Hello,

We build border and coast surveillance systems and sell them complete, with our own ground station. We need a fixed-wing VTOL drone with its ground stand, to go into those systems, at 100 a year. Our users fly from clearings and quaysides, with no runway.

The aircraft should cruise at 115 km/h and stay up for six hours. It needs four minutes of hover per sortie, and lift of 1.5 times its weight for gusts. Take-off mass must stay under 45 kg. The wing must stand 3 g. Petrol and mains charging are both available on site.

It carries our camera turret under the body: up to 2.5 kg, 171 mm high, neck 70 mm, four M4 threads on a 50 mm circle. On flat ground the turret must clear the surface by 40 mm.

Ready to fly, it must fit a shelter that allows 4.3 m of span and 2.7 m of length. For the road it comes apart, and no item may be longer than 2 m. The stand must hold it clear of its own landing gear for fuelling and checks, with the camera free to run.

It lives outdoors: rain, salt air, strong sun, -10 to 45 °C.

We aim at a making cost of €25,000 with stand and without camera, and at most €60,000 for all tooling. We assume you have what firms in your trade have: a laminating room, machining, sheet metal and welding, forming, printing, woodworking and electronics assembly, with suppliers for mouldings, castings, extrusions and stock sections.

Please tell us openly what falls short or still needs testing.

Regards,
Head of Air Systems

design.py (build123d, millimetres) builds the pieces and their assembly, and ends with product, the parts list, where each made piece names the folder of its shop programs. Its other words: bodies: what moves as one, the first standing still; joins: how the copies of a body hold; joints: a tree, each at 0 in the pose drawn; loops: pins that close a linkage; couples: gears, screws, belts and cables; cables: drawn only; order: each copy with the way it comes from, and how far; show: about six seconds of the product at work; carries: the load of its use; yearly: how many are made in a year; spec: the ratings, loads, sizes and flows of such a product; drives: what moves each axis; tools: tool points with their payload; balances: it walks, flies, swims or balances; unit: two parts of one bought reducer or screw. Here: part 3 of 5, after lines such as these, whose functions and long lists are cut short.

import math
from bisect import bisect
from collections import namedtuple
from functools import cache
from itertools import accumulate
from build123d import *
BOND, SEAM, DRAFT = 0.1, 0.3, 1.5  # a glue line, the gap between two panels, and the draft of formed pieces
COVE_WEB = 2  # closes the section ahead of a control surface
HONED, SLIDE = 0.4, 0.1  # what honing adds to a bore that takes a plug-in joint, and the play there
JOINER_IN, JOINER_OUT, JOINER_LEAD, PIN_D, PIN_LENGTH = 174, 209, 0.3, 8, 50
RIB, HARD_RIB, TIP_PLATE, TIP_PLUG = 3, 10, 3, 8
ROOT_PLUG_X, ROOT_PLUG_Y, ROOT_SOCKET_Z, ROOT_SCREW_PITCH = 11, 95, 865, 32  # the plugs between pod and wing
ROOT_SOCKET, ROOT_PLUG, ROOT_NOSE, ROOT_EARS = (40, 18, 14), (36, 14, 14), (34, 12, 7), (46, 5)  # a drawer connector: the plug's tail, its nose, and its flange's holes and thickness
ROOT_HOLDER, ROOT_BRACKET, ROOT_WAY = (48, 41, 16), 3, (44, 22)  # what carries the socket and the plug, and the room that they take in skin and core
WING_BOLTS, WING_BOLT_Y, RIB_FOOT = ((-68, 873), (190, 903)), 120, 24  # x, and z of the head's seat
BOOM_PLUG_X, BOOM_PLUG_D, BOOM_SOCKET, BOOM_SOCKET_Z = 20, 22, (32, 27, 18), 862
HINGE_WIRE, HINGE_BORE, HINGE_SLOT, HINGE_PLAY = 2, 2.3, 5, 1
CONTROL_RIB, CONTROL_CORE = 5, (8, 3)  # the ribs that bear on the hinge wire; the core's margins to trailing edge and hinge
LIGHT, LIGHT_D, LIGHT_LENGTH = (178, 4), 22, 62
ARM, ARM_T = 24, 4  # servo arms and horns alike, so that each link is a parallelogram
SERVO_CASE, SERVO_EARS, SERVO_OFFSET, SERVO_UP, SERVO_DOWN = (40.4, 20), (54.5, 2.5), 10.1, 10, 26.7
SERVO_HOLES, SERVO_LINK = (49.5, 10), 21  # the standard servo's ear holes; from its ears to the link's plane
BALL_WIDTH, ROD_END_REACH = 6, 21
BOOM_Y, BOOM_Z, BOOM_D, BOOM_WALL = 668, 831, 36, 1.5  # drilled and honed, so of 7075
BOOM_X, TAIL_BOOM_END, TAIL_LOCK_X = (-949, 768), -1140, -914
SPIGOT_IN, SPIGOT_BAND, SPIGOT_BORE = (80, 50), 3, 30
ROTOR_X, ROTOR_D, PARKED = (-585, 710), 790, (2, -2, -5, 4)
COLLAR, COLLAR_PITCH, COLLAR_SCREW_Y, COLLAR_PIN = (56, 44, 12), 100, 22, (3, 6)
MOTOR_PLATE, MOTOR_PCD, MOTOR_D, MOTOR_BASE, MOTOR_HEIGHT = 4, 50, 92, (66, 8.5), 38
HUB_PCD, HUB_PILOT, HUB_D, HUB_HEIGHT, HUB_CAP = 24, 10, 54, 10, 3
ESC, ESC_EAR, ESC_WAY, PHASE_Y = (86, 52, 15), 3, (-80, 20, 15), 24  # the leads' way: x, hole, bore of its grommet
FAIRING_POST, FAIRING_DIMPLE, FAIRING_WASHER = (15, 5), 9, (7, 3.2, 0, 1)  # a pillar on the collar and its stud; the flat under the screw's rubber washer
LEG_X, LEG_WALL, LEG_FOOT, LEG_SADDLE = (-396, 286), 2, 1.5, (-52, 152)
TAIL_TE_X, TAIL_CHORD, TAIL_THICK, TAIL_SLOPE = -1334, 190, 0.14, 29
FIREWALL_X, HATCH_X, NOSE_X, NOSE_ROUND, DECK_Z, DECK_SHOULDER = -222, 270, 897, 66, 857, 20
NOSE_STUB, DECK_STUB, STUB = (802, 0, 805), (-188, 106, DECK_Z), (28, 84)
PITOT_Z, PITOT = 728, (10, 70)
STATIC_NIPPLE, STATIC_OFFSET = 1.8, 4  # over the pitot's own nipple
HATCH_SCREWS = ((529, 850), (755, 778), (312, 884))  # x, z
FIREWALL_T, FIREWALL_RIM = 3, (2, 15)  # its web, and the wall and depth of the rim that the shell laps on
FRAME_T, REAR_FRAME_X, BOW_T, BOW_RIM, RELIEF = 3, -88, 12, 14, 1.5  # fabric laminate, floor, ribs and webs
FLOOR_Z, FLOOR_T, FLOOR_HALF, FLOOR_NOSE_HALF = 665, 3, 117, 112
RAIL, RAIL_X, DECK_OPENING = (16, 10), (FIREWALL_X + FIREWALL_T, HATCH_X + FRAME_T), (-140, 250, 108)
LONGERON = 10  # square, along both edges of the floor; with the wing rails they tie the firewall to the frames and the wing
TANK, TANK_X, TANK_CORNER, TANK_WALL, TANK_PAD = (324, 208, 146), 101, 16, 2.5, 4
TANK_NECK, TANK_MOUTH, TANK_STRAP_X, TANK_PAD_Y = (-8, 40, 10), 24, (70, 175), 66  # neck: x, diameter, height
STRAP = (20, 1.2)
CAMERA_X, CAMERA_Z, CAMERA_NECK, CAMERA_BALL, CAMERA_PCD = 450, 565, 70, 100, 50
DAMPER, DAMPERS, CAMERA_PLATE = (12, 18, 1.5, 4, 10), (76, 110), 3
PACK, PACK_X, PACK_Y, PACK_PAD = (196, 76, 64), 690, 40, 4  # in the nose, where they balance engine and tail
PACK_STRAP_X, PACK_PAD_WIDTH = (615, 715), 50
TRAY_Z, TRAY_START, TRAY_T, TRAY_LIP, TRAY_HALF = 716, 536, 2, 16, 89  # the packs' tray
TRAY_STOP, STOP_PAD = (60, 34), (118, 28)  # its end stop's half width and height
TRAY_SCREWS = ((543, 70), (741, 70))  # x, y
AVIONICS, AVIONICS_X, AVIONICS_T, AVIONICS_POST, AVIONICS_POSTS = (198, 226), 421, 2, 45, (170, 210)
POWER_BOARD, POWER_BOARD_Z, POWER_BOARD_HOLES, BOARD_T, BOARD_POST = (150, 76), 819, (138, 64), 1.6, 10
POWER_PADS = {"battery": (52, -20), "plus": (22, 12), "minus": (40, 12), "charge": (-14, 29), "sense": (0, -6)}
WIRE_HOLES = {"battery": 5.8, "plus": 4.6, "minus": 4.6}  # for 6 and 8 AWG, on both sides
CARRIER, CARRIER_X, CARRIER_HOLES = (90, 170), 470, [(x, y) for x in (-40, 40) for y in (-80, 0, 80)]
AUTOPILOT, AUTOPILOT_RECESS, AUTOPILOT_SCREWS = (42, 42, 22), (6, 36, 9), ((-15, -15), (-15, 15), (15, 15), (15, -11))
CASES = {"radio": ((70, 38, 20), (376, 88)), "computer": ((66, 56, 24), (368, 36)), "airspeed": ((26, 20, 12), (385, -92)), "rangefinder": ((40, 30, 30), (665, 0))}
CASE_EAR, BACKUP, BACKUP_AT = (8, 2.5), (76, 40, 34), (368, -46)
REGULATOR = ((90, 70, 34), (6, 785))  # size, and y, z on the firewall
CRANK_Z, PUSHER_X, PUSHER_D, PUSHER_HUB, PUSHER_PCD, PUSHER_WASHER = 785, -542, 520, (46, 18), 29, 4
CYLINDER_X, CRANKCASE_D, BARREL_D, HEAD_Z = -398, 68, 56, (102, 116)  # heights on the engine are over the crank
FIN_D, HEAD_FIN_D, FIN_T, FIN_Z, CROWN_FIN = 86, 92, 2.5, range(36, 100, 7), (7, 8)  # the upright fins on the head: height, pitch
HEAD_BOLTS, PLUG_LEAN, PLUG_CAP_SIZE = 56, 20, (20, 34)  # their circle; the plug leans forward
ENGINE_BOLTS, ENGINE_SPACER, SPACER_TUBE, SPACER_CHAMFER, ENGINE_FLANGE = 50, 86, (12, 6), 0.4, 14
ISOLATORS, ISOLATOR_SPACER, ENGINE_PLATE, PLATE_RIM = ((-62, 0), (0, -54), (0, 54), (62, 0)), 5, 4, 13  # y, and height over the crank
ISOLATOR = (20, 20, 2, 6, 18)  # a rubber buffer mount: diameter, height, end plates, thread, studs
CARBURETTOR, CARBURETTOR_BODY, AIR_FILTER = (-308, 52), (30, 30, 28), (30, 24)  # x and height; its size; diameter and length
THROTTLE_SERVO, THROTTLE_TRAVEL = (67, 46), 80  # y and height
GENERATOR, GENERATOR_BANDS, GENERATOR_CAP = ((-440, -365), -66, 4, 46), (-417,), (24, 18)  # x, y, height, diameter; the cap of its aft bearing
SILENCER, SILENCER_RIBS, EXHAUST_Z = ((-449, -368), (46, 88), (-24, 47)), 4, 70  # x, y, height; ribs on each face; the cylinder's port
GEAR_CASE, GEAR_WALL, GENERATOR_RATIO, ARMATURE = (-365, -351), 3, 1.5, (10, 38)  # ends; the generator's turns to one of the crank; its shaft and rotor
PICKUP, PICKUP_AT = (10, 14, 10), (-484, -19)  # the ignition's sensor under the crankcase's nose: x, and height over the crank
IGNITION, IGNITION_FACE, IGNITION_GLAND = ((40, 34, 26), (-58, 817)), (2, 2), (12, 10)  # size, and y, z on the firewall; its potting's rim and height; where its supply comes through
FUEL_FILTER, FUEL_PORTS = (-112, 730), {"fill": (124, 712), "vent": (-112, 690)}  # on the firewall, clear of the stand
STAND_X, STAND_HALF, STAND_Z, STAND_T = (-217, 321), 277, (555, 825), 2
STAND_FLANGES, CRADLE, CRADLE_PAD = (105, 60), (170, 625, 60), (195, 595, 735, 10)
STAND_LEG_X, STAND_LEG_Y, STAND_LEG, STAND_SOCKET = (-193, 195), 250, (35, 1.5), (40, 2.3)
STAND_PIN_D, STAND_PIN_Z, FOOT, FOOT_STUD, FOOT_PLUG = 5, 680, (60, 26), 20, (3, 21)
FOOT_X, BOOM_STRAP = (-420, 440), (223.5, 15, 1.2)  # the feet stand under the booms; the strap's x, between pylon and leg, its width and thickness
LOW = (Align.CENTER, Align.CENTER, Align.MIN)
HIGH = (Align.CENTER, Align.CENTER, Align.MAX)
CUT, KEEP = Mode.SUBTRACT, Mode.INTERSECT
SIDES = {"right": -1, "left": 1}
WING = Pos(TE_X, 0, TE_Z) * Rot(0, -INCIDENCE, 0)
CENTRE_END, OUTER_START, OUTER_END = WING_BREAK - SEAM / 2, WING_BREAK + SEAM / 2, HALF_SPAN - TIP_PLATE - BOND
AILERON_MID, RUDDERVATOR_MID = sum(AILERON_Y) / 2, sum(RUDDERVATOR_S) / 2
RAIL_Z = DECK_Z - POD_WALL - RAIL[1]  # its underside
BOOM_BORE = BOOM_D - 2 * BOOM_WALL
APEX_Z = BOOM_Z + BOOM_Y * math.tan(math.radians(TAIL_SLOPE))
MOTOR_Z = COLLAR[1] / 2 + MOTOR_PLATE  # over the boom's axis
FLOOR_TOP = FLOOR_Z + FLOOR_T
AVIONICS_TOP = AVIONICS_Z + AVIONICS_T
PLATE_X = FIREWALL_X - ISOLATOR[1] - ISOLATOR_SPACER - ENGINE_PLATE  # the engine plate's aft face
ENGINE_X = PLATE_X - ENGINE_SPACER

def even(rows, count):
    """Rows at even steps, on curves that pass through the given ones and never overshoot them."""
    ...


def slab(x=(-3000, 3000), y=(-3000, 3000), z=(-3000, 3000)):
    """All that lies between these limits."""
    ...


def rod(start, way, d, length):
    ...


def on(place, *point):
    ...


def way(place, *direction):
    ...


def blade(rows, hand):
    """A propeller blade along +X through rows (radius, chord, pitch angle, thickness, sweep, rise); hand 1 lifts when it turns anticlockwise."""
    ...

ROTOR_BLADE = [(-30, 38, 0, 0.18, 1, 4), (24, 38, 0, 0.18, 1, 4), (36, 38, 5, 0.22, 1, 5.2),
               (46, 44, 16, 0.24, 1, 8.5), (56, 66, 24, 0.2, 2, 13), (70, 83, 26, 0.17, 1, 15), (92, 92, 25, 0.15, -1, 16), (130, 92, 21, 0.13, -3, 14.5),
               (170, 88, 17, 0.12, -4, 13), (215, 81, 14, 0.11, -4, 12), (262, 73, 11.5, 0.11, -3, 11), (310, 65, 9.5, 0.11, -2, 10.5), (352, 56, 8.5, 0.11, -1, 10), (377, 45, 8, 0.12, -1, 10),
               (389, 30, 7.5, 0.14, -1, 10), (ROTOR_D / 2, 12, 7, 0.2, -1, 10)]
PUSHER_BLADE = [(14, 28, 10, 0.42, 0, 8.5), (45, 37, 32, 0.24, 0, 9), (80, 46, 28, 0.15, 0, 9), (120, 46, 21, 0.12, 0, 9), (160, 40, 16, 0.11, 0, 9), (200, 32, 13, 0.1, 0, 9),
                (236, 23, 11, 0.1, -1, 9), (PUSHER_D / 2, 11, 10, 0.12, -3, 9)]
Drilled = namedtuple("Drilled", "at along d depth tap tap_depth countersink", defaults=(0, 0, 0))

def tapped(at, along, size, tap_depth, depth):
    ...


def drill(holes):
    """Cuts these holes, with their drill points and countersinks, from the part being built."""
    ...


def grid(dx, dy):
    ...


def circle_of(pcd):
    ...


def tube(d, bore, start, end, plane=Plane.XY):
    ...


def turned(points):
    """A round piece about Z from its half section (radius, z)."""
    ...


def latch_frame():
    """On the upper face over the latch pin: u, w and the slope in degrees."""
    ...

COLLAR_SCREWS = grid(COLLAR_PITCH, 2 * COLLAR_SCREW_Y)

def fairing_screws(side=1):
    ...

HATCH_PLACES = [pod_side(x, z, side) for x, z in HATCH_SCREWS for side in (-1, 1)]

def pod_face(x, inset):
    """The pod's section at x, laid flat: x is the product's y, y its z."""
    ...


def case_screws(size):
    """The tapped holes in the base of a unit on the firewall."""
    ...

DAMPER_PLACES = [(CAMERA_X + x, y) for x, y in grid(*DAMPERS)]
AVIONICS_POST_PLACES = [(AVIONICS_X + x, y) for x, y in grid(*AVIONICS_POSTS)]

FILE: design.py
@cache
def make_floor():
    x0, x1 = FIREWALL_X + FIREWALL_T + BOND, HATCH_SCREWS[0][0] + BOW_T / 2
    with BuildPart() as floor:
        with BuildSketch() as shape:
            left = [(x0, FLOOR_HALF), (RAIL_X[1] + 10, FLOOR_HALF), (RAIL_X[1] + 30, FLOOR_NOSE_HALF), (x1, FLOOR_NOSE_HALF)]
            Polygon(*[(x, -y) for x, y in left], *reversed(left), align=None)
            fillet(shape.vertices(), 3)
            with Locations([(x, s * (TANK[1] / 2 + RELIEF)) for x in TANK_STRAP_X for s in (-1, 1)]):
                SlotOverall(STRAP[0] + 6, 2 * RELIEF, mode=CUT)
            with Locations((CAMERA_X, 0)):
                Circle(CAMERA_NECK / 2 + 5, mode=CUT)
            with Locations([(x, 0) for x in (-150, -10, 120, 335)]):
                RectangleRounded(100, 100, 20, mode=CUT)
            with Locations(DAMPER_PLACES):
                Circle(2.25, mode=CUT)
            with Locations(AVIONICS_POST_PLACES):
                Circle(1.7, mode=CUT)
        extrude(amount=FLOOR_T)
    return floor.part


ROOT_SCREW_X = [ROOT_PLUG_X + s * ROOT_SCREW_PITCH / 2 for s in (-1, 1)]
LONGERON_HOLES = [tapped((RAIL_X[0], 0, 0), (1, 0, 0), 5, 12, 15)]
RAIL_HOLES = [*LONGERON_HOLES, *(tapped((x, 0, RAIL[1] / 2), (0, 0, -1), size, RAIL[1] + 2, RAIL[1] + 4) for size, places in ((6, [x for x, _ in WING_BOLTS]), (3, ROOT_SCREW_X)) for x in places)]


def frame_bar(wide, high, holes):
    """From the firewall to the main frame."""
    with BuildPart() as bar:
        with BuildSketch(Plane.YZ.offset(RAIL_X[0])):
            Rectangle(wide, high)
        extrude(amount=RAIL_X[1] - RAIL_X[0])
        drill(holes)
    return bar.part


@cache
def make_wing_rail():
    return frame_bar(*RAIL, RAIL_HOLES)


@cache
def make_longeron():
    return frame_bar(LONGERON, LONGERON, LONGERON_HOLES)


@cache
def make_root_bracket():
    """Screwed under a wing rail, with the root plug in its window; y runs outboard from the plug."""
    (long, wide, _), reach = ROOT_PLUG, WING_BOLT_Y - ROOT_PLUG_Y
    with BuildPart() as bracket:
        with BuildSketch():
            with Locations((0, reach / 2 - 2)):
                RectangleRounded(ROOT_EARS[0] + 12, reach + RAIL[0] + 4, 4)
            Rectangle(long + 2 * SEAM, wide + 2 * SEAM, mode=CUT)
            with Locations([(s * ROOT_EARS[0] / 2, 0) for s in (-1, 1)] + [(x - ROOT_PLUG_X, reach) for x in ROOT_SCREW_X]):
                Circle(1.7, mode=CUT)
        extrude(amount=ROOT_BRACKET)
    return bracket.part


def tank_body(inset=0):
    x, d, high = TANK_NECK
    with BuildPart() as tank:
        with Locations((0, 0, TANK[2] / 2)):
            Box(*(size - 2 * inset for size in TANK))
        fillet(tank.edges(), TANK_CORNER - inset)
        with Locations((x - TANK_X, 0, TANK[2] - inset)):
            Cone(d / 2 - inset, d / 2 - inset - 2, high, align=LOW)
        fillet(tank.edges().sort_by(Axis.Z)[-1], 4 - inset)
        fillet(tank.edges().filter_by(GeomType.CIRCLE).filter_by(lambda edge: abs(edge.radius - d / 2 + inset) < 0.01), 3 + inset)
    return tank.part


TANK_HOLES = [Drilled((TANK_NECK[0] - TANK_X, 0, TANK[2] + TANK_NECK[2]), (0, 0, -1), TANK_MOUTH, 5)]


@cache
def make_tank():
    with BuildPart() as tank:
        add(tank_body())
        add(tank_body(TANK_WALL), mode=CUT)
        drill(TANK_HOLES)
    return tank.part


def foam_pad(long, wide, thick):
    with BuildPart() as pad:
        with BuildSketch():
            RectangleRounded(long, wide, 4)
        extrude(amount=thick)
    return pad.part


@cache
def make_tank_pad():
    return foam_pad(TANK[0] - 2 * TANK_CORNER, 26, TANK_PAD)


@cache
def make_battery_pad():
    return foam_pad(PACK[0] - 6, PACK_PAD_WIDTH, PACK_PAD)


@cache
def make_stop_pad():
    return foam_pad(*STOP_PAD, PACK_PAD)


@cache
def make_backup_pad():
    return foam_pad(BACKUP[0] - 2, BACKUP[1] - 2, PACK_PAD)


def ear_screws(name):
    size, (x, y) = CASES[name]
    return [(x + s * (size[0] + CASE_EAR[0]) / 2, y) for s in (-1, 1)]


TRAY_SCREW_PLACES = [(x, s * y) for x, y in TRAY_SCREWS for s in (-1, 1)]
TRAY_END = PACK_X + PACK[0] / 2 + PACK_PAD + TRAY_T  # the end stop's outer face
TRAY_SIDE_END = TRAY_END - 4 * TRAY_T


def battery_tray_holes():
    with BuildSketch() as holes:
        with Locations(TRAY_SCREW_PLACES + ear_screws("rangefinder")):
            Circle(1.7)
        with Locations([(x, s * (PACK_Y + PACK[1] / 2 + 1.5)) for x in PACK_STRAP_X for s in (-1, 1)]):
            Rectangle(STRAP[0] + 2, 3)
        with Locations((645, 0)):
            with GridLocations(50, 2 * PACK_Y, 4, 2):
                Circle(17)
    return holes.sketch


@cache
def make_battery_tray():
    """A channel from bow to bow. The packs slide in from behind, up to its end stop."""
    with BuildPart() as tray:
        with BuildSketch(Plane.YZ.offset(TRAY_START)):
            with Locations((0, 20)):
                RectangleRounded(2 * TRAY_HALF, 40, 2 * TRAY_T)
                RectangleRounded(2 * (TRAY_HALF - TRAY_T), 40 - 2 * TRAY_T, TRAY_T, mode=CUT)
            Rectangle(300, 2 * TRAY_LIP, mode=KEEP)
        extrude(amount=TRAY_SIDE_END - TRAY_START)
        with BuildSketch(Plane.XZ):
            with Locations((TRAY_END - 20, 20)):
                RectangleRounded(40, 40, 2 * TRAY_T)
                RectangleRounded(40 - 2 * TRAY_T, 40 - 2 * TRAY_T, TRAY_T, mode=CUT)
            with Locations((TRAY_END, 0)):
                Rectangle(20, 2 * TRAY_STOP[1], mode=KEEP)
        extrude(amount=TRAY_STOP[0], both=True)
        extrude(battery_tray_holes(), amount=TRAY_T, mode=CUT)
    return tray.part


CARRIER_POSTS = [(CARRIER_X + x, y) for x, y in CARRIER_HOLES]


@cache
def make_avionics_tray():
    with BuildPart() as tray:
        with BuildSketch():
            with Locations((AVIONICS_X, 0)):
                RectangleRounded(*AVIONICS, 6)
            with Locations(CARRIER_POSTS + AVIONICS_POST_PLACES + [at for name in ("radio", "computer", "airspeed") for at in ear_screws(name)]):
                Circle(1.7, mode=CUT)
            with Locations((CARRIER_X, 0)):
                RectangleRounded(66, 144, 10, mode=CUT)
            with Locations([(BACKUP_AT[0], BACKUP_AT[1] + s * (BACKUP[1] + 3) / 2) for s in (-1, 1)]):
                Rectangle(STRAP[0] + 2, 3, mode=CUT)
        extrude(amount=AVIONICS_T)
    return tray.part


@cache
def make_camera_plate():
    with BuildPart() as plate:
        with BuildSketch():
            RectangleRounded(DAMPERS[0] + 18, DAMPERS[1] + 18, 9)
            Circle(14, mode=CUT)
            with Locations((0, -48), (0, 48)):
                SlotOverall(50, 18, mode=CUT)
            with Locations(grid(*DAMPERS) + circle_of(CAMERA_PCD)):
                Circle(2.25, mode=CUT)
        extrude(amount=CAMERA_PLATE)
    return plate.part


def board(size, screws, wire_holes=()):
    with BuildPart() as piece:
        with BuildSketch():
            Rectangle(*size)
            with Locations(screws):
                Circle(1.6, mode=CUT)
            for (x, y), d in wire_holes:
                with Locations((x, y), (-x, y)):
                    Circle(d / 2, mode=CUT)
        extrude(amount=BOARD_T)
    return piece.part


def make_power_board():
    return board(POWER_BOARD, grid(*POWER_BOARD_HOLES), [(POWER_PADS[name], d) for name, d in WIRE_HOLES.items()])


def make_carrier_board():
    return board(CARRIER, [*CARRIER_HOLES, *AUTOPILOT_SCREWS])


# ---------------------------------------------------------------- engine mount

THROTTLE_CASE = (THROTTLE_SERVO[0] + SERVO_OFFSET - SERVO_CASE[0] / 2, THROTTLE_SERVO[1])
THROTTLE_SCREWS = [(THROTTLE_CASE[0] + y, THROTTLE_CASE[1] + z) for y, z in grid(*SERVO_HOLES)]
ENGINE_PLATE_HOLES = [tapped((y, z, 0), (0, 0, 1), 4, ENGINE_PLATE + 1.5, ENGINE_PLATE + 3) for y, z in THROTTLE_SCREWS]


@cache
def make_engine_plate():
    """An arm to each isolator, and a lobe for the throttle servo; the ignition unit stands in its open corner."""
    side, reach, hub = ISOLATORS[3][0] + PLATE_RIM, ISOLATORS[2][1] + PLATE_RIM, ENGINE_BOLTS / 2 + 9
    lobe = THROTTLE_CASE[0] + SERVO_EARS[0] / 2 + 4
    with BuildPart() as plate:
        with BuildSketch() as shape:
            Polygon((-side, PLATE_RIM - 2), (-side, -PLATE_RIM), (-PLATE_RIM, -reach), (PLATE_RIM, -reach), (side, -PLATE_RIM), (lobe, hub), (lobe, reach), (-PLATE_RIM, reach),
                    (-hub, hub), (-hub, PLATE_RIM - 2), align=None)
            fillet(shape.vertices(), 4)
            Circle(22, mode=CUT)
            with Locations(THROTTLE_CASE):
                Rectangle(SERVO_CASE[0] + 0.5, SERVO_CASE[1] + 0.5, mode=CUT)
            with Locations(ISOLATORS):
                Circle(3.3, mode=CUT)
            with Locations(grid(ENGINE_BOLTS, ENGINE_BOLTS)):
                Circle(2.75, mode=CUT)
        extrude(amount=ENGINE_PLATE)
        drill(ENGINE_PLATE_HOLES)
    return plate.part


@cache
def make_isolator_spacer():
    """Keeps the throttle servo clear of the firewall."""
    return tube(ISOLATOR[0], 6.6, 0, ISOLATOR_SPACER)


@cache
def make_engine_spacer():
    with BuildPart() as spacer:
        add(tube(*SPACER_TUBE, 0, ENGINE_SPACER))
        chamfer(spacer.edges().filter_by(GeomType.CIRCLE).group_by(SortBy.RADIUS)[-1], SPACER_CHAMFER)
    return spacer.part


# ---------------------------------------------------------------- stand

STAND_INSIDE = STAND_X[1] - STAND_X[0] - 2 * STAND_T
STAND_HEIGHT = STAND_Z[1] - STAND_Z[0]
RUNNER_Z = FOOT[1] + FOOT_PLUG[0]  # the underside of the stand's base
STAND_LEG_Z = RUNNER_Z + STAND_LEG[0]


@cache
def stand_side(side):
    """A channel, open toward the pod; its origin is the lower outer edge."""
    top, bottom = STAND_FLANGES
    with BuildPart() as channel:
        with BuildSketch(Plane.YZ.offset(STAND_X[0] + STAND_T)):
            with Locations((-200, STAND_HEIGHT / 2)):
                RectangleRounded(400, STAND_HEIGHT, 2 * STAND_T)
                RectangleRounded(400 - 2 * STAND_T, STAND_HEIGHT - 2 * STAND_T, STAND_T, mode=CUT)
            Polygon((1, -1), (1, STAND_HEIGHT + 1), (-top, STAND_HEIGHT + 1), (-top, 100), (-bottom, 100), (-bottom, -1), align=None, mode=KEEP)
        extrude(amount=STAND_INSIDE)
        with Locations([(x, STAND_LEG_Y - STAND_HALF, 0) for x in STAND_LEG_X]):
            Hole(STAND_LEG[0] / 2 + 0.3, 2 * STAND_T)
        if side < 0:
            mirror(about=Plane.XZ, mode=Mode.REPLACE)
    return channel.part


def make_stand_left_side():
    return stand_side(1)


def make_stand_right_side():
    return stand_side(-1)


@cache
def make_stand_end():
    half, bottom, corner = CRADLE
    with BuildPart() as end:
        with BuildSketch():
            with Locations((0, sum(STAND_Z) / 2)):
                RectangleRounded(2 * STAND_HALF, STAND_HEIGHT, 2 * STAND_T)
            with Locations((0, bottom + 200)):
                RectangleRounded(2 * half, 400, corner, mode=CUT)
        extrude(amount=STAND_T)
    return end.part


@cache
def make_cradle_pad():
    half, bottom, top, thick = CRADLE_PAD
    with BuildPart() as pad:
        with BuildSketch():
            with Locations((0, (bottom + top) / 2)):
                RectangleRounded(2 * half, top - bottom, 10)
            add(pod_face(0, 0), mode=CUT)
        extrude(amount=thick)
    return pad.part


SOCKET_Z, SOCKET_LENGTH = STAND_Z[0] + STAND_T, STAND_HEIGHT - 2 * STAND_T - 0.2
STAND_SOCKET_HOLES = [Drilled((STAND_SOCKET[0] / 2, 0, STAND_PIN_Z - SOCKET_Z), (-1, 0, 0), STAND_PIN_D, STAND_SOCKET[0] + 1)]
STAND_LEG_HOLES = [Drilled((STAND_LEG[0] / 2, 0, STAND_PIN_Z - STAND_LEG_Z), (-1, 0, 0), STAND_PIN_D + 0.2, STAND_LEG[0] + 1)]

@cache
def make_stand_socket():
    """Welded to both flanges, so that a push on the stand bends neither."""
    d, wall = STAND_SOCKET
    with BuildPart() as socket:
        add(tube(d, d - 2 * wall, 0, SOCKET_LENGTH))
        drill(STAND_SOCKET_HOLES)
    return socket.part


@cache
def make_stand_leg():
    """It stands against the box's top flange; the pin only keeps it from dropping out."""
    d, wall = STAND_LEG
    with BuildPart() as leg:
        add(tube(d, d - 2 * wall, 0, STAND_Z[1] - STAND_T - STAND_LEG_Z))
        drill(STAND_LEG_HOLES)
    return leg.part


def stand_bar(start, end, holes=()):
    """Square tube along X, as wide as the legs."""
    d, wall = STAND_LEG
    with BuildPart() as bar:
        with BuildSketch(Plane.YZ.offset(start)):
            Rectangle(d, d)
            Rectangle(d - 2 * wall, d - 2 * wall, mode=CUT)
        extrude(amount=end - start)
        drill(holes)
    return bar.part


@cache
def make_stand_crossbar():
    """From runner to runner; two legs are welded on it."""
    reach = BOOM_Y - STAND_LEG[0] / 2
    return stand_bar(-reach, reach)


@cache
def make_stand_runner():
    """Lies under a boom, on two feet; the boom's strap goes round it."""
    d = STAND_LEG[0]
    return stand_bar(FOOT_X[0] - d, FOOT_X[1] + d, [Drilled((x, 0, -d / 2), (0, 0, 1), 2 * PLUG_R + SLIDE, 3) for x in FOOT_X])


PLUG_R = 10
FOOT_PLUG_PROFILE = [(5, -FOOT_PLUG[0]), (STAND_LEG[0] / 2 - 0.5, -FOOT_PLUG[0]), (STAND_LEG[0] / 2, 0.5 - FOOT_PLUG[0]), (STAND_LEG[0] / 2, 0), (PLUG_R, 0),
                     (PLUG_R, FOOT_PLUG[1] - 1), (PLUG_R - 1, FOOT_PLUG[1]), (5, FOOT_PLUG[1])]


@cache
def make_foot_plug():
    """Tapped M10 for the foot."""
    return turned(FOOT_PLUG_PROFILE)


# ---------------------------------------------------------------- bought: fasteners

HEADS = {"ISO4762": {3: (5.5, 3), 4: (7, 4), 5: (8.5, 5), 6: (10, 6)}, "ISO7380": {3: (5.7, 1.65), 4: (7.6, 2.2), 5: (9.5, 2.75), 6: (10.5, 3.3)},
         "ISO10642": {4: (8.96, 2.48)}, "TAPPING": {2.2: (4.2, 1.8), 3.5: (6.6, 2.9)}}
NUTS = {("ISO10511", 3): (5.5, 2.4, 4), ("ISO10511", 4): (7, 3.2, 5), ("ISO10511", 5): (8, 4.7, 6.2), ("ISO10511", 6): (10, 5.2, 7), ("ISO4032", 3): (5.5, 2.4, 2.4), ("ISO4035", 6): (10, 3, 3)}


@cache
def screw(kind, d, length):
    across, high = HEADS[kind][d]
    r, tip = across / 2, (0.8 * d, 0.1 * d) if kind == "TAPPING" else (0.12 * d, 0.38 * d)
    head = {"ISO4762": [(d / 2, 0), (r, 0), (r, 0.9 * high), (0.9 * r, high)], "ISO10642": [(d / 2, -high), (r, 0)],
            "ISO7380": [(d / 2, 0), (r, 0), (r, 0.15 * high), (0.91 * r, 0.4 * high), (0.41 * r, high)], "TAPPING": [(d / 2, 0), (r, 0), (r, 0.58 * high), (0.67 * r, high)]}[kind]
    top = head[-1][1]
    with BuildPart() as piece:
        add(turned([(0, -length), (tip[1], -length), (d / 2, tip[0] - length), *head, (0, top)]))
        with BuildSketch(Plane.XY.offset(top)):
            RegularPolygon(0.3 * d if kind != "ISO4762" else 0.4 * d, 6, major_radius=False)
        extrude(amount=-0.55 * high, mode=CUT)
    return piece.part


@cache
def nut(kind, d):
    flats, hexagon, high = NUTS[kind, d]
    with BuildPart() as piece:
        with BuildSketch():
            RegularPolygon(flats / 2, 6, major_radius=False)
        extrude(amount=hexagon)
        Cylinder(0.45 * flats, high, align=LOW)
        Hole(d / 2)
    return piece.part


@cache
def standoff(length):
    with BuildPart() as post:
        with BuildSketch():
            RegularPolygon(2.75, 6, major_radius=False)
        extrude(amount=length)
        Hole(1.5)
    return post.part


@cache
def make_fairing_post():
    length, stud = FAIRING_POST
    with BuildPart() as post:
        with BuildSketch():
            RegularPolygon(2.75, 6, major_radius=False)
        extrude(amount=length)
        Cylinder(1.5, stud, align=HIGH)
        with Locations((0, 0, length)):
            Hole(1.5, 7)
    return post.part


@cache
def ring(d, bore, start, end):
    """Washers, inserts, pins and threaded rods."""
    return tube(d, bore, start, end)


@cache
def make_incidence_pin():
    return turned([(0, 0), (3.2, 0), (PIN_D / 2, 0.8), (PIN_D / 2, PIN_LENGTH - 0.8), (3.2, PIN_LENGTH), (0, PIN_LENGTH)])


@cache
def make_rod_end():
    with BuildPart() as eye:
        Cylinder(6, 4.5, rotation=(90, 0, 0))
        with Locations((0, 0, -ROD_END_REACH)):
            Cylinder(3.25, ROD_END_REACH - 5, align=LOW)
        with BuildSketch(Plane.XY.offset(-ROD_END_REACH)):
            RegularPolygon(3.5, 6, major_radius=False)
        extrude(amount=3)
        with Locations((0, 0, -ROD_END_REACH)):
            Cylinder(1.5, 10, align=LOW, mode=CUT)
        Sphere(4, mode=CUT)
    return eye.part


@cache
def make_rod_end_ball():
    with BuildPart() as ball:
        Sphere(3.95)
        Box(10, BALL_WIDTH, 10, mode=KEEP)
        Cylinder(1.5, BALL_WIDTH, rotation=(90, 0, 0), mode=CUT)
    return ball.part


@cache
def buffer_plate(d, high, plate, thread, stud):
    """The bonded steel end of a rubber buffer mount, with its stud."""
    return turned([(0, -stud), (thread / 2 - 0.5, -stud), (thread / 2, 0.5 - stud), (thread / 2, 0), (d / 2, 0), (d / 2, plate), (0, plate)])


@cache
def buffer_rubber(d, high, plate, thread, stud):
    return tube(d, 0, plate, high - plate)


@cache
def strap(wide, high, corner):
    """Hook-and-loop webbing drawn tight round a load of that section, along X; its underside is z = 0."""
    width, thick = STRAP
    with BuildPart() as loop:
        with BuildSketch(Plane.YZ):
            for more, mode in ((thick, Mode.ADD), (0, CUT)):
                with BuildSketch(mode=mode) as shape:
                    with Locations((0, high / 2)):
                        Rectangle(wide + 2 * more, high + 2 * more)
                    fillet(shape.vertices().group_by(Axis.Y)[-1], corner + more)
        extrude(amount=width / 2, both=True)
    return loop.part


@cache
def boom_strap():
    """Webbing drawn tight round a boom and the stand's runner below it; z = 0 is the boom's axis."""
    _, width, thick = BOOM_STRAP
    with BuildPart() as lashing:
        with BuildSketch(Plane.YZ):
            for more, mode in ((thick, Mode.ADD), (0, CUT)):
                Circle(BOOM_D / 2 + more, mode=mode)
                Rectangle(BOOM_D + 2 * more, BOOM_Z - RUNNER_Z + more, align=(Align.CENTER, Align.MAX), mode=mode)
        extrude(amount=width / 2, both=True)
    return lashing.part


@cache
def make_foot():
    d, high = FOOT
    with BuildPart() as foot:
        with BuildSketch(Plane.XZ):
            with BuildLine():
                Polyline((0, 0), (d / 2, 0), (d / 2, 4))
                ThreePointArc((d / 2, 4), (22, 13), (11, high - 7))
                Polyline((11, high - 7), (5, high - 7), (5, high + FOOT_STUD), (0, high + FOOT_STUD), (0, 0))
            make_face()
        revolve(axis=Axis.Z)
        with BuildSketch(Plane.XY.offset(high)):
            RegularPolygon(8.5, 6, major_radius=False)
        extrude(amount=-7)
    return foot.part


# ---------------------------------------------------------------- bought: drives

@cache
def make_servo_case():
    middle = SERVO_OFFSET - SERVO_CASE[0] / 2
    with BuildPart() as case:
        with BuildSketch(Plane.XY.offset(-SERVO_DOWN)):
            with Locations((middle, 0)):
                RectangleRounded(*SERVO_CASE, 1)
        extrude(amount=SERVO_DOWN + SERVO_UP)
        with BuildSketch():
            with Locations((middle, 0)):
                RectangleRounded(SERVO_EARS[0], SERVO_CASE[1], 1.6)
                with Locations(grid(*SERVO_HOLES)):
                    Circle(2.2, mode=CUT)
        extrude(amount=SERVO_EARS[1])
        with Locations((0, 0, SERVO_UP)):
            Cylinder(6.5, 1.6, align=LOW)
            Cylinder(3, 8, mode=CUT)
    return case.part


def lever(low, shaft):
    """An aluminium arm along -Y from z = low, tapped M3 at ARM, on a shaft between two heights."""
    with BuildPart() as arm:
        with BuildSketch(Plane.XY.offset(low + 0.8)):
            Circle(6)
            with Locations((0, -ARM / 2)):
                SlotCenterToCenter(ARM, 8, rotation=90)
        extrude(amount=ARM_T - 1.6)
        with Locations((0, -ARM, low)):
            Cylinder(3, ARM_T, align=LOW)
            Cylinder(1.5, ARM_T, align=LOW, mode=CUT)
        with Locations((0, 0, shaft[0])):
            Cylinder(2.95, shaft[1] - shaft[0], align=LOW)
    return arm.part


ARM_FACE = SERVO_LINK - BALL_WIDTH / 2


@cache
def make_servo_output():
    """The 25-tooth output shaft with its arm."""
    return lever(ARM_FACE - ARM_T, (SERVO_UP - 3.9, ARM_FACE + 1.5))


MOTOR_SHAFT, MOTOR_BEARING, MOTOR_BEARING_Z = 15, (28, 7), (3, 21)


@cache
def make_motor_base():
    d, high = MOTOR_BASE
    with BuildPart() as base:
        Cylinder(d / 2, high - 0.5, align=LOW)
        Cylinder(17, 28, align=LOW)
        Hole(11)
        with Locations([(0, 0, z) for z in MOTOR_BEARING_Z]):
            Cylinder(MOTOR_BEARING[0] / 2, MOTOR_BEARING[1], align=LOW, mode=CUT)
        with Locations(circle_of(MOTOR_PCD)):
            Hole(2, 7)
    return base.part


@cache
def make_motor_bearing():
    return tube(MOTOR_BEARING[0], MOTOR_SHAFT, 0, MOTOR_BEARING[1])


@cache
def make_motor_stator():
    with BuildPart() as stator:
        with BuildSketch(Plane.XY.offset(11)):
            Circle(40.5)
            Circle(17, mode=CUT)
            with PolarLocations(36, 18):
                Rectangle(12, 2, mode=CUT)
        extrude(amount=17)
    return stator.part


@cache
def make_motor_bell():
    r, low = MOTOR_D / 2, MOTOR_BASE[1]
    with BuildPart() as bell:
        add(turned([(0, 1), (9, 1), (9, 2.9), (MOTOR_SHAFT / 2 - 0.03, 2.9), (MOTOR_SHAFT / 2 - 0.03, 28.1), (9, 28.1), (9, 29), (18, 29), (18, 30.5), (41, 30.5), (41, low), (r, low), (r, 31), (r - 3, 34),
                    (19, 35), (18, MOTOR_HEIGHT), (HUB_PILOT / 2, MOTOR_HEIGHT), (HUB_PILOT / 2, MOTOR_HEIGHT + 6), (0, MOTOR_HEIGHT + 6)]))
        with BuildSketch(Plane.XY.offset(30)):
            with PolarLocations(31, 6):
                SlotOverall(22, 14, rotation=90)
        extrude(amount=6, mode=CUT)
        with Locations([(x, y, MOTOR_HEIGHT) for x, y in circle_of(HUB_PCD)]):
            Hole(2, 8)
    return bell.part


def propeller(rows, hand, hub, pcd, hole):
    with BuildPart() as piece:
        Cylinder(hub[0] / 2, hub[1], align=LOW)
        with PolarLocations(0, 2):
            add(blade(rows, hand) & slab(x=(HUB_PILOT, ROTOR_D)))
        Hole(HUB_PILOT / 2 + 0.05)
        with Locations(circle_of(pcd)):
            Hole(hole / 2)
    return piece.part


@cache
def make_anticlockwise_rotor():
    return propeller(even(ROTOR_BLADE, 50), 1, (HUB_D, HUB_HEIGHT), HUB_PCD, 4.2)


@cache
def make_clockwise_rotor():
    return mirror(make_anticlockwise_rotor(), Plane.XZ)


@cache
def make_pusher():
    return propeller(PUSHER_BLADE, 1, PUSHER_HUB, PUSHER_PCD, 5.2)


def hub_plate(d, thick, pcd, hole):
    with BuildPart() as plate:
        with BuildSketch():
            Circle(d / 2)
            Circle(HUB_PILOT / 2, mode=CUT)
            with Locations(circle_of(pcd)):
                Circle(hole / 2, mode=CUT)
        extrude(amount=thick)
    return plate.part


@cache
def make_rotor_cap():
    return hub_plate(HUB_D - 4, HUB_CAP, HUB_PCD, 4.5)


@cache
def make_pusher_washer():
    return hub_plate(PUSHER_HUB[0] - 2, PUSHER_WASHER, PUSHER_PCD, 5.5)


@cache
def make_speed_controller():
    """Hangs under both collars by its base plate, fins down."""
    long, wide, high = ESC
    with BuildPart() as esc:
        with BuildSketch():
            RectangleRounded(COLLAR_PITCH + 12, COLLAR[0], 5)
            with Locations(COLLAR_SCREWS):
                Circle(2.25, mode=CUT)
        extrude(amount=-ESC_EAR)
        Box(long, wide, high, align=HIGH)
        with Locations((0, 0, -high)):
            with GridLocations(0, 6, 1, 8):
                Box(long - 16, 3, 3, align=LOW, mode=CUT)
    return esc.part


DRIVER_X = PUSHER_X + PUSHER_HUB[1] / 2  # the face that the propeller sits on
CASE_NOSE_X = DRIVER_X + 30
PLUG_CAP = Pos(CYLINDER_X + 4, 0, HEAD_Z[1] - 2) * Rot(0, PLUG_LEAN, 0)
PLUG_OUTLET = (22, 0, PLUG_CAP_SIZE[1] - 8)  # where the lead leaves the cap
AIR_HORN = Pos(CARBURETTOR[0], -CARBURETTOR_BODY[1] / 2, CARBURETTOR[1]) * Rot(90, 0, 0)
PINION_R = math.hypot(*GENERATOR[1:3]) / (1 + GENERATOR_RATIO)
WHEEL_R = PINION_R * GENERATOR_RATIO
GEAR_X, GEAR_PLAY = (GEAR_CASE[0] + GEAR_WALL, GEAR_CASE[1] - GEAR_WALL), 0.5
ARMATURE_END = GENERATOR[0][0] + 4
HEADER = (SILENCER[0][0] + 32, sum(SILENCER[1]) / 2 - 8)  # x, y: where it enters the silencer


def gear_pair(more, start, end):
    """Round the crankshaft's wheel and the generator's pinion, between two x."""
    return [rod((start, y, z), (1, 0, 0), 2 * (r + more), end - start) for (y, z), r in (((0, 0), WHEEL_R), (GENERATOR[1:3], PINION_R))]


def elbow(d, radius, *corners):
    """A pipe along these corners."""
    with BuildPart() as pipe:
        with BuildLine() as path:
            FilletPolyline(*corners, radius=radius)
        with BuildSketch(Plane(corners[0], z_dir=Vector(corners[1]) - Vector(corners[0]))):
            Circle(d / 2)
        sweep(path=path.line)
    return pipe.part


def finned_cylinder():
    """The round barrel and its head, about their own axis."""
    low, top = HEAD_Z
    with BuildPart() as cylinder:
        with Locations((0, 0, 20)):
            Box(BARREL_D + 6, BARREL_D + 6, 12, align=LOW)
            fillet(cylinder.edges().filter_by(Axis.Z), 8)
            Cylinder(BARREL_D / 2, top - 20, align=LOW)
        for d, levels in ((FIN_D, FIN_Z), (HEAD_FIN_D, (low, (low + top - FIN_T) / 2, top - FIN_T))):
            with Locations([(0, 0, z) for z in levels]):
                Cylinder(d / 2, FIN_T, align=LOW)
        with BuildSketch(Plane.XY.offset(top)):
            with GridLocations(0, CROWN_FIN[1], 1, 8):
                Rectangle(HEAD_FIN_D, FIN_T)
            Circle(HEAD_FIN_D / 2 - 8, mode=KEEP)
            with Locations(circle_of(HEAD_BOLTS)):
                Circle(6.5, mode=CUT)
            with Locations((5, 0)):
                Circle(PLUG_CAP_SIZE[0] / 2 + 5, mode=CUT)
        extrude(amount=CROWN_FIN[0])
        with Locations([(x, y, top) for x, y in circle_of(HEAD_BOLTS)]):
            Cylinder(4.25, 5, align=LOW)
    return cylinder.part


@cache
def make_engine():
    """Crankcase with the generator's gearbox, cylinder, plug, exhaust header, intake and carburettor, about the crank's axis."""
    (g0, g1), gy, gz, gd = GENERATOR
    (cx, cz), r = CARBURETTOR, CRANKCASE_D / 2
    with BuildPart() as engine:
        with BuildSketch():
            Polygon((ENGINE_X, 0), (ENGINE_X, r), (CYLINDER_X - 34, r), (CYLINDER_X - 42, r - 6), (CYLINDER_X - 48, 20), (CASE_NOSE_X + 6, 14), (CASE_NOSE_X, 14), (CASE_NOSE_X, 0), align=None)
        revolve(axis=Axis.X)
        with BuildSketch(Plane.YZ.offset(ENGINE_X)):
            RectangleRounded(ENGINE_BOLTS + 16, ENGINE_BOLTS + 16, 8)
        extrude(amount=-ENGINE_FLANGE)
        add(finned_cylinder().moved(Pos(CYLINDER_X, 0, 0)))
        add(rod(on(PLUG_CAP, 0, 0, -6), way(PLUG_CAP, 0, 0, 1), 16, 14))  # spark plug
        add(elbow(17, 12, (cx, 10, cz), (cx, 38, cz), (CYLINDER_X + 12, 8, cz)))  # intake
        with Locations((cx, 0, cz)):
            Box(*CARBURETTOR_BODY)
        add(rod((cx + 8, 0, cz), (1, 0, 0), 6, 10), mode=CUT)
        add(rod((cx, 0, cz), (0, 0, -1), 5, CARBURETTOR_BODY[2] / 2 + 9))  # fuel nipple
        add(elbow(20, 12, (CYLINDER_X, 0, EXHAUST_Z), (*HEADER, EXHAUST_Z), (*HEADER, SILENCER[2][1])))
        for x in (*GENERATOR_BANDS, g1 - 4):  # round the starter-generator
            add(rod((x, gy, gz), (1, 0, 0), gd + 5, 5))
        with Locations((GENERATOR_BANDS[0] + 2.5, gy / 2, gz)):
            Box(5, -gy - 30, 22)
        add(gear_pair(GEAR_WALL, *GEAR_CASE))
        add(gear_pair(GEAR_PLAY, GEAR_X[0] - GEAR_PLAY, GEAR_X[1] + GEAR_PLAY), mode=CUT)
        add([rod((CASE_NOSE_X, 0, 0), (1, 0, 0), 16, GEAR_X[0] - CASE_NOSE_X), rod((GEAR_X[0], gy, gz), (-1, 0, 0), ARMATURE[0] + SLIDE, 20)], mode=CUT)
        add(rod((g0, gy, gz), (1, 0, 0), gd, g1 - g0), mode=CUT)
        add(make_pickup(), mode=CUT)
        for y, z in grid(ENGINE_BOLTS, ENGINE_BOLTS):
            add(rod((ENGINE_X, y, z), (-1, 0, 0), 5, 12), mode=CUT)
    return engine.part


@cache
def make_crankshaft():
    """With the generator's wheel, and the propeller's driver: a pilot of 10 and four M5."""
    with BuildPart() as shaft:
        with BuildSketch():
            Polygon((GEAR_X[0], 0), (GEAR_X[0], 7.95), (CASE_NOSE_X - 0.2, 7.95), (CASE_NOSE_X - 0.2, 13), (DRIVER_X + 18, 13), (DRIVER_X + 11, 21), (DRIVER_X, 21),
                    (DRIVER_X, HUB_PILOT / 2), (DRIVER_X - 16, HUB_PILOT / 2), (DRIVER_X - 16, 0), align=None)
        revolve(axis=Axis.X)
        add(gear_pair(-SLIDE, *GEAR_X)[0])
        for y, z in circle_of(PUSHER_PCD):
            add(rod((DRIVER_X, y, z), (1, 0, 0), 5, 10), mode=CUT)
    return shaft.part


@cache
def make_generator():
    (x0, x1), y, z, d = GENERATOR
    with BuildPart() as can:
        add(rod((x0, y, z), (1, 0, 0), d, x1 - x0))
        chamfer(can.edges().sort_by(Axis.X)[0], 3)
        add([rod((x1, y, z), (-1, 0, 0), ARMATURE[0] + SLIDE, x1 - ARMATURE_END + SLIDE), rod((x0 + 10, y, z), (1, 0, 0), ARMATURE[1] + 1, x1 - x0 - 20)], mode=CUT)
    return can.part


@cache
def make_generator_cap():
    """Over the aft bearing and the rotor's position sensor."""
    r, long = GENERATOR_CAP[0] / 2, GENERATOR_CAP[1]
    return turned([(0, 0), (r + 4, 0), (r + 4, 3), (r, 4), (r, long - 6), (r - 4, long - 4), (r - 5, long), (0, long)])


@cache
def make_generator_rotor():
    """Magnets, shaft and pinion."""
    (x0, x1), y, z, _ = GENERATOR
    with BuildPart() as rotor:
        add(gear_pair(-SLIDE, *GEAR_X)[1])
        add([rod((ARMATURE_END, y, z), (1, 0, 0), ARMATURE[0], GEAR_X[0] - ARMATURE_END), rod((x0 + 11, y, z), (1, 0, 0), ARMATURE[1], x1 - x0 - 22)])
    return rotor.part


@cache
def make_pickup():
    with BuildPart() as sensor:
        with Locations((PICKUP_AT[0], 0, PICKUP_AT[1])):
            Box(*PICKUP)
        fillet(sensor.edges().filter_by(Axis.Z), 2)
    return sensor.part


@cache
def make_silencer():
    """A ribbed box under a lid, beside the cylinder, with two stacks pointing down."""
    (x0, x1), (y0, y1), (z0, z1) = SILENCER
    long, wide, lid = x1 - x0, y1 - y0, 7
    with BuildPart() as box:
        with Locations(((x0 + x1) / 2, (y0 + y1) / 2, z1)):
            Box(long, wide, lid, align=HIGH)
            Box(long - 4, wide - 4, z1 - z0, align=HIGH)
            fillet(box.edges().filter_by(Axis.Z), 4)
            fillet(box.edges().group_by(Axis.Z)[-1], 2.5)
        with BuildSketch(Plane.XY.offset(z1 - lid)):
            with Locations(((x0 + x1) / 2, (y0 + y1) / 2)):
                with GridLocations(long / (SILENCER_RIBS + 1), 0, SILENCER_RIBS, 1):
                    Rectangle(3, wide)
                with GridLocations(0, wide / 3, 1, 2):
                    Rectangle(long, 3)
        extrude(amount=z0 - z1 + 2 * lid)
        with Locations([((x0 + x1) / 2 + s * long / 4, (y0 + y1) / 2, z0) for s in (-1, 1)]):
            Cylinder(8, 40, align=HIGH)
            Cylinder(7, 40, align=HIGH, mode=CUT)
    return box.part


@cache
def make_air_filter():
    r, long = AIR_FILTER[0] / 2, AIR_FILTER[1]
    return turned([(0, 0), (r - 4, 0), (r - 4, 3), (r, 4), (r, long - 4), (r - 4, long), (0, long)])


@cache
def make_plug_cap():
    """A screened elbow."""
    r, high = PLUG_CAP_SIZE[0] / 2, PLUG_CAP_SIZE[1]
    with BuildPart() as cap:
        add(turned([(0, 8), (r, 8), (r, 14), (r - 1.5, 15), (r - 1.5, high - 3), (r - 4.5, high), (0, high)]))
        add(rod(PLUG_OUTLET, (-1, 0, 0), 11, PLUG_OUTLET[0]))
    return cap.part


@cache
def make_ignition_unit():
    """A die-cast box; its gland passes through the firewall."""
    (wide, high, deep), (d, long) = IGNITION[0], IGNITION_GLAND
    with BuildPart() as case:
        with BuildSketch():
            RectangleRounded(wide, high, 3)
        extrude(amount=deep)
        add(make_ignition_potting(), mode=CUT)
        Cylinder(d / 2, long, align=HIGH)
        with Locations(case_screws(IGNITION[0])):
            Cylinder(2, 8, align=LOW, mode=CUT)
    return case.part


@cache
def make_ignition_potting():
    (wide, high, deep), (rim, proud) = IGNITION[0], IGNITION_FACE
    with BuildPart() as face:
        with BuildSketch(Plane.XY.offset(deep - proud)):
            RectangleRounded(wide - 2 * rim, high - 2 * rim, 2)
        extrude(amount=2 * proud)
    return face.part


THROTTLE_X = PLATE_X - SERVO_LINK  # the link's plane


@cache
def make_throttle_lever():
    """z runs aft from the link's plane."""
    return lever(BALL_WIDTH / 2, (BALL_WIDTH / 2 + 1, THROTTLE_X - CARBURETTOR[0] - 8.1))


# ---------------------------------------------------------------- bought: camera, electrics, fuel

CAMERA_TOP = FLOOR_TOP + DAMPER[1] - CAMERA_Z  # over the tilt axis
PAN_FACE = CAMERA_BALL / 2 + 18


@cache
def make_camera_base():
    with BuildPart() as base:
        with Locations((0, 0, PAN_FACE)):
            Cylinder(CAMERA_NECK / 2, CAMERA_TOP - PAN_FACE, align=LOW)
            Cylinder(15, 20, align=LOW, mode=CUT)
        with Locations((0, 0, PAN_FACE + 20)):
            Cylinder(18, 4, align=LOW, mode=CUT)
        with Locations([(x, y, CAMERA_TOP) for x, y in circle_of(CAMERA_PCD)]):
            Hole(2, 8)
    return base.part


@cache
def make_camera_yoke():
    r = CAMERA_BALL / 2
    with BuildPart() as yoke:
        with Locations((0, 0, PAN_FACE - 0.2)):
            Cylinder(r + 8, PAN_FACE + 22, align=HIGH)
        fillet(yoke.edges().sort_by(Axis.Z)[-1], 12)
        with BuildSketch(Plane.XZ):
            Polygon((-22, 0), (22, 0), (34, r - 8), (r + 9, r), (r + 9, PAN_FACE), (-r - 9, PAN_FACE), (-r - 9, r), (-34, r - 8), align=None)
            Circle(22)
        extrude(amount=r + 9, both=True, mode=KEEP)
        Cylinder(r + 2, 2 * (r - 9.8), rotation=(90, 0, 0), mode=CUT)
        Cylinder(8, 2 * r, rotation=(90, 0, 0), mode=CUT)
        add(turned([(0, PAN_FACE - 1), (14.95, PAN_FACE - 1), (14.95, PAN_FACE + 20.1), (17.9, PAN_FACE + 20.1), (17.9, PAN_FACE + 23.9), (0, PAN_FACE + 23.9)]))
    return yoke.part


LENSES, LENS_X = ((-15, 28), (16, 24)), 38  # y, diameter: daylight and infrared


@cache
def make_camera_ball():
    r = CAMERA_BALL / 2
    with BuildPart() as ball:
        Sphere(r)
        with Locations((LENS_X - r, 0, 0)):
            Box(2 * r, 2 * (r - 10), 2 * r, mode=KEEP)
        Cylinder(7.95, 2 * r - 0.4, rotation=(90, 0, 0))
        for y, d in LENSES:
            add(rod((LENS_X, y, 0), (-1, 0, 0), d, 3), mode=CUT)
    return ball.part


@cache
def block(size, corner):
    with BuildPart() as piece:
        Box(*size, align=LOW)
        fillet(piece.edges(), corner)
    return piece.part


def finned(size):
    with BuildPart() as case:
        with BuildSketch():
            RectangleRounded(*size[:2], 3)
        extrude(amount=size[2])
        with Locations((0, 0, size[2])):
            with GridLocations(0, 6, 1, int(size[1] // 6) - 1):
                Box(size[0] - 8, 2.5, 2.5, align=HIGH, mode=CUT)
    return case.part


@cache
def tray_unit(name):
    size = CASES[name][0]
    with BuildPart() as case:
        add(finned(size))
        with BuildSketch():
            RectangleRounded(size[0] + 2 * CASE_EAR[0], 12, 3)
            with GridLocations(size[0] + CASE_EAR[0], 0, 2, 1):
                Circle(1.7, mode=CUT)
        extrude(amount=CASE_EAR[1])
        if name == "rangefinder":
            Cylinder(10, size[2] + 14, align=LOW)
    return case.part


@cache
def make_regulator():
    with BuildPart() as case:
        add(finned(REGULATOR[0]))
        with Locations(case_screws(REGULATOR[0])):
            Hole(2, 8)
    return case.part


@cache
def make_autopilot():
    with BuildPart() as cube:
        Box(*AUTOPILOT, align=LOW)
        chamfer(cube.edges().filter_by(Axis.Z), 3)
        Box(*AUTOPILOT_RECESS, align=LOW, mode=CUT)
        with Locations(AUTOPILOT_SCREWS):
            Cylinder(1.5, 7, align=LOW, mode=CUT)
    return cube.part


@cache
def whip(high):
    return turned([(0, -16), (3, -16), (3, 0), (6, 0), (6, 14), (4, 16), (4, 26), (6, 28), (4.5, high - 3), (2.5, high), (0, high)])


@cache
def make_stub_antenna():
    r, high = STUB[0] / 2, STUB[1]
    return turned([(0, -12), (3, -12), (3, 0), (r, 0), (r, 18), (r - 1.5, high - 2), (r - 3.5, high), (0, high)])


@cache
def make_pitot():
    """With a nipple each for total and static pressure."""
    r, long = PITOT[0] / 2, PITOT[1]
    with BuildPart() as probe:
        add(turned([(1, -26), (2, -26), (2, -20), (r, -20), (r, 14), (3, 20), (3, long - 3), (1.5, long), (1, long)]))
        add(rod((-STATIC_OFFSET, 0, -26), (0, 0, 1), STATIC_NIPPLE, 6))
    return probe.part


@cache
def make_light_base():
    """z runs outward from the tip."""
    with BuildPart() as base:
        with BuildSketch():
            with Locations((-8, 0)):
                SlotOverall(LIGHT_LENGTH + 20, LIGHT_D - 4)
        extrude(amount=3)
        with Locations((-LIGHT_LENGTH / 2 - 9, 0, 3)):
            Box(12, 12, 9, align=LOW)
        Cylinder(4, 6, align=HIGH)
    return base.part


@cache
def make_light_lens():
    with BuildPart() as lens:
        with Locations((0, 0, 10)):
            Cylinder(LIGHT_D / 2, LIGHT_LENGTH, rotation=(0, 90, 0))
        fillet(lens.edges().filter_by(GeomType.CIRCLE), 8)
        split(bisect_by=Plane.XY.offset(3))
    return lens.part


@cache
def make_boom_socket():
    with BuildPart() as socket:
        Box(*BOOM_SOCKET, align=LOW)
        Cylinder(8.1, 8.2, align=LOW, mode=CUT)
        with Locations((6.5, 0, 0)):
            Box(4, 2, 8.2, align=LOW)  # key
    return socket.part


@cache
def make_boom_plug():
    top = BOOM_SOCKET_Z - BOOM_Z
    with BuildPart() as plug:
        add(turned([(0, -5), (BOOM_PLUG_D / 2, -5), (BOOM_PLUG_D / 2, top), (8, top), (8, top + 7), (7, top + 8), (0, top + 8)]))
        with Locations((6.5, 0, top)):
            Box(4.4, 2.3, 8, align=LOW, mode=CUT)
    return plug.part


def root_nose(more=0):
    """The contacts' shroud; one corner is cut off as a key."""
    long, wide, high = ROOT_NOSE
    with BuildPart() as nose:
        Box(long + 2 * more, wide + 2 * more, high + 3 * more, align=LOW)
        chamfer(nose.edges().filter_by(Axis.Z).sort_by_distance((long, wide, 0))[0], 4)
    return nose.part


@cache
def make_root_socket():
    """Its origin is the middle of its mouth."""
    with BuildPart() as socket:
        Box(*ROOT_SOCKET, align=LOW)
        add(root_nose(SEAM), mode=CUT)
    return socket.part


@cache
def make_root_plug():
    """Flanged for a panel; the wing comes down on its nose. Its origin is that of the socket."""
    (long, wide, tail), (pitch, thick), panel = ROOT_PLUG, ROOT_EARS, RAIL_Z - ROOT_SOCKET_Z
    with BuildPart() as plug:
        Box(long, wide, tail - panel, align=HIGH)
        with BuildSketch(Plane.XY.offset(panel)):
            RectangleRounded(pitch + 8, wide + 4, 3)
            with GridLocations(pitch, 0, 2, 1):
                Circle(1.5, mode=CUT)
        extrude(amount=thick)
        add(root_nose())
        chamfer(plug.edges().group_by(Axis.Z)[-1], 1)
    return plug.part


@cache
def round_connector(d, long, male):
    """Its body lies below z = 0; a plug's nose stands 5 above, and goes into the socket's recess."""
    nose = 4
    face = [(nose - 0.1, 0), (nose - 0.1, 4.5), (nose - 0.6, 5), (0, 5)] if male else [(nose, 0), (nose, -5.2), (0, -5.2)]
    return turned([(0, -long), (d / 2, -long), (d / 2, 0), *face])


@cache
def panel_socket(d, deep):
    """Flanged, for a hole of d; takes a loop plug."""
    return turned([(0, -deep), (d / 2, -deep), (d / 2, 0), (d / 2 + 2.5, 0), (d / 2 + 2.5, 2), (d / 2 - 2, 2), (d / 2 - 2, -8), (0, -8)])


@cache
def loop_plug(d):
    return turned([(0, -8), (d / 2 - 2, -8), (d / 2 - 2, 2), (d / 2 + 4, 2), (d / 2 + 4, 12), (d / 2 + 1, 16), (0, 16)])


@cache
def make_button():
    return turned([(0, -22), (6, -22), (6, 0), (8.5, 0), (8.5, 2), (6, 3), (6, 8), (4, 9.5), (0, 9.5)])


@cache
def grommet(hole, bore):
    r, t = hole / 2, FIREWALL_T
    return turned([(bore / 2, -1.5), (r, -1.5), (r + 1.5, 0), (r, 0), (r, t), (r + 1.5, t), (r, t + 1.5), (bore / 2, t + 1.5)])


@cache
def make_boom_grommet():
    """As it lies in the tube's wall, under the boom's axis."""
    _, hole, bore = ESC_WAY
    with BuildPart() as piece:
        Cylinder(hole / 2 + 2, BOOM_D, align=HIGH)
        add(tube(BOOM_D + 3, BOOM_BORE - 3, -hole, hole, Plane.YZ), mode=KEEP)
        add(tube(BOOM_D, BOOM_BORE, -hole, hole, Plane.YZ) - rod((0, 0, 0), (0, 0, -1), hole, BOOM_D), mode=CUT)
        Hole(bore / 2)
    return piece.part


@cache
def make_fuel_port():
    return turned([(1.5, -18), (2.2, -18), (2.2, -8), (5, -8), (5, 0), (8, 0), (8, 2), (5, 5), (1.5, 5)])


@cache
def make_fuel_filter():
    return turned([(1.5, -26), (2.2, -26), (2.2, -16), (8, -16), (8, 0), (10, 0), (10, 16), (2.2, 20), (2.2, 28), (1.5, 28)])


NIPPLES = {"feed": -7, "vent": 0, "fill": 7}  # y


@cache
def make_tank_stopper():
    """An expanding rubber bung; three hoses leave it aft."""
    r = TANK_MOUTH / 2
    with BuildPart() as stopper:
        add(turned([(0, -10), (r, -10), (r, 0), (r + 2, 0), (r + 2, 10), (0, 10)]))
        for y in NIPPLES.values():
            add(rod((0, y, 5), (-1, 0, 0), 4.4, 20))
            add(rod((0, y, 5), (-1, 0, 0), 3, 20), mode=CUT)
            add(rod((0, y, 6.5), (0, 0, -1), 3, 17), mode=CUT)
    return stopper.part


# ---------------------------------------------------------------- places; pairs are right, then left

BOTH = tuple(SIDES.values())
HERE, OVER = Location(), Rot(180, 0, 0)


def across(x):
    """For a plate that stands across the aircraft and grows forward from x."""
    return Location(Plane.YZ.offset(x))


def facing(point, direction, x_dir=None):
    return Location(Plane(point, x_dir=x_dir, z_dir=direction))


def rib_at(y, thick=RIB):
    return [WING * Pos(0, s * y + thick / 2, 0) * Rot(90, 0, 0) for s in BOTH]


def spanwise(point, y):
    """In each wing at station y, z outboard."""
    return [WING * Pos(point[0], s * y, point[1]) * Rot(-90 * s, 0, 0) for s in BOTH]


def spots(places, points, z=0, turn=HERE):
    return [at * Pos(x, y, z) * turn for at in places for x, y in points]


def webs(frames, u):
    """For a strip that stands along the span of each of these panels, from u forward."""
    return [at * across(u) if hand > 0 else at * across(u + COVE_WEB) * Rot(0, 180, 0) for at, hand in frames]


def control_parts(at, length):
    """The places of a control surface's four ribs, and of its two cores."""
    ribs = ((HINGE_SLOT + CONTROL_RIB) / 2, (length - CONTROL_RIB) / 2)
    return [at * Pos(0, s * y + CONTROL_RIB / 2, 0) * Rot(90, 0, 0) for s in BOTH for y in ribs], [at * Pos(0, s * sum(ribs) / 2, 0) for s in BOTH]


LATCH_PLATES = [WING * Pos(latch_frame()[0], s * (CENTRE_END - RIB - BOND), latch_frame()[1]) * Rot(0, -latch_frame()[2], 90 - 90 * s) for s in BOTH]
BOOMS = [Pos(0, s * BOOM_Y, BOOM_Z) for s in BOTH]
STATIONS = [boom * Pos(x, 0, 0) for boom in BOOMS for x in ROTOR_X]  # rear right, front right, rear left, front left
MOTORS = [at * Pos(0, 0, MOTOR_Z) for at in STATIONS]
BELLS = [at * Rot(0, 0, angle) for at, angle in zip(MOTORS, PARKED)]
HUBS = [at * Pos(0, 0, MOTOR_HEIGHT) for at in BELLS]
FAIRING_SCREWS = [at * place for at in STATIONS for s in BOTH for place in fairing_screws(s)]
LEGS = [Pos(x, s * BOOM_Y, 0) for s in BOTH for x in LEG_X]
FORWARD = Rot(0, 90, 0)
TAIL_JOINTS = [boom * Pos(BOOM_X[0], 0, 0) * FORWARD for boom in BOOMS]
TAIL_PLUGS = [at * Pos(0, 0, SPIGOT_IN[0]) for at in TAIL_JOINTS]
TAIL_SOCKETS = [at * Pos(0, 0, SEAM) * OVER for at in TAIL_PLUGS]
PANELS = [Pos(TAIL_TE_X, s * BOOM_Y, BOOM_Z) * Rot(-s * TAIL_SLOPE, 0, 0) for s in BOTH]  # z is the panel's upper side
TAILS = [PANELS[0], PANELS[1] * OVER]  # y runs up the panel
APEX = Pos(TAIL_TE_X, 0, APEX_Z)
AILERONS = [WING * Pos(0, s * AILERON_MID, 0) for s in BOTH]
RUDDERVATORS = [at * Pos(0, -s * RUDDERVATOR_MID, 0) for at, s in zip(PANELS, BOTH)]
ENGINE = Pos(0, 0, CRANK_Z)
ENGINE_MOUNT = across(PLATE_X) * Pos(0, CRANK_Z)
PUSHER = facing((PUSHER_X - PUSHER_HUB[1] / 2, 0, CRANK_Z), (1, 0, 0), (0, 1, 0))
FIREWALL_BACK, FIREWALL_FRONT = across(FIREWALL_X), across(FIREWALL_X + FIREWALL_T)
IGNITION_AT = FIREWALL_BACK * Pos(*IGNITION[1]) * OVER
ISOLATOR_FEET = spots([ENGINE_MOUNT], ISOLATORS, ENGINE_PLATE + ISOLATOR_SPACER)
DAMPER_FEET = spots([HERE], DAMPER_PLACES, FLOOR_TOP)
CAMERA = Pos(CAMERA_X, 0, CAMERA_Z)
ROOT_PLUGS = [Pos(ROOT_PLUG_X, s * ROOT_PLUG_Y, ROOT_SOCKET_Z) * Rot(0, 0, 90 - 90 * s) for s in BOTH]
ROOT_BRACKETS = [at * Pos(0, 0, RAIL_Z - ROOT_BRACKET - ROOT_SOCKET_Z) for at in ROOT_PLUGS]
FUEL_PLACES = {name: FIREWALL_BACK * Pos(*at) * OVER for name, at in FUEL_PORTS.items()}
HATCH_LUGS = [facing(at.position, way(at, 0, 0, 1), (1, 0, 0)) for at in HATCH_PLACES[4:]]
POWER = across(HATCH_X + FRAME_T + BOARD_POST) * Pos(0, POWER_BOARD_Z)

CARRIER_TOP = AVIONICS_TOP + BOARD_POST + BOARD_T
UNITS = {name: Pos(*at, TRAY_Z) * OVER if name == "rangefinder" else Pos(*at, AVIONICS_TOP) for name, (_, at) in CASES.items()}
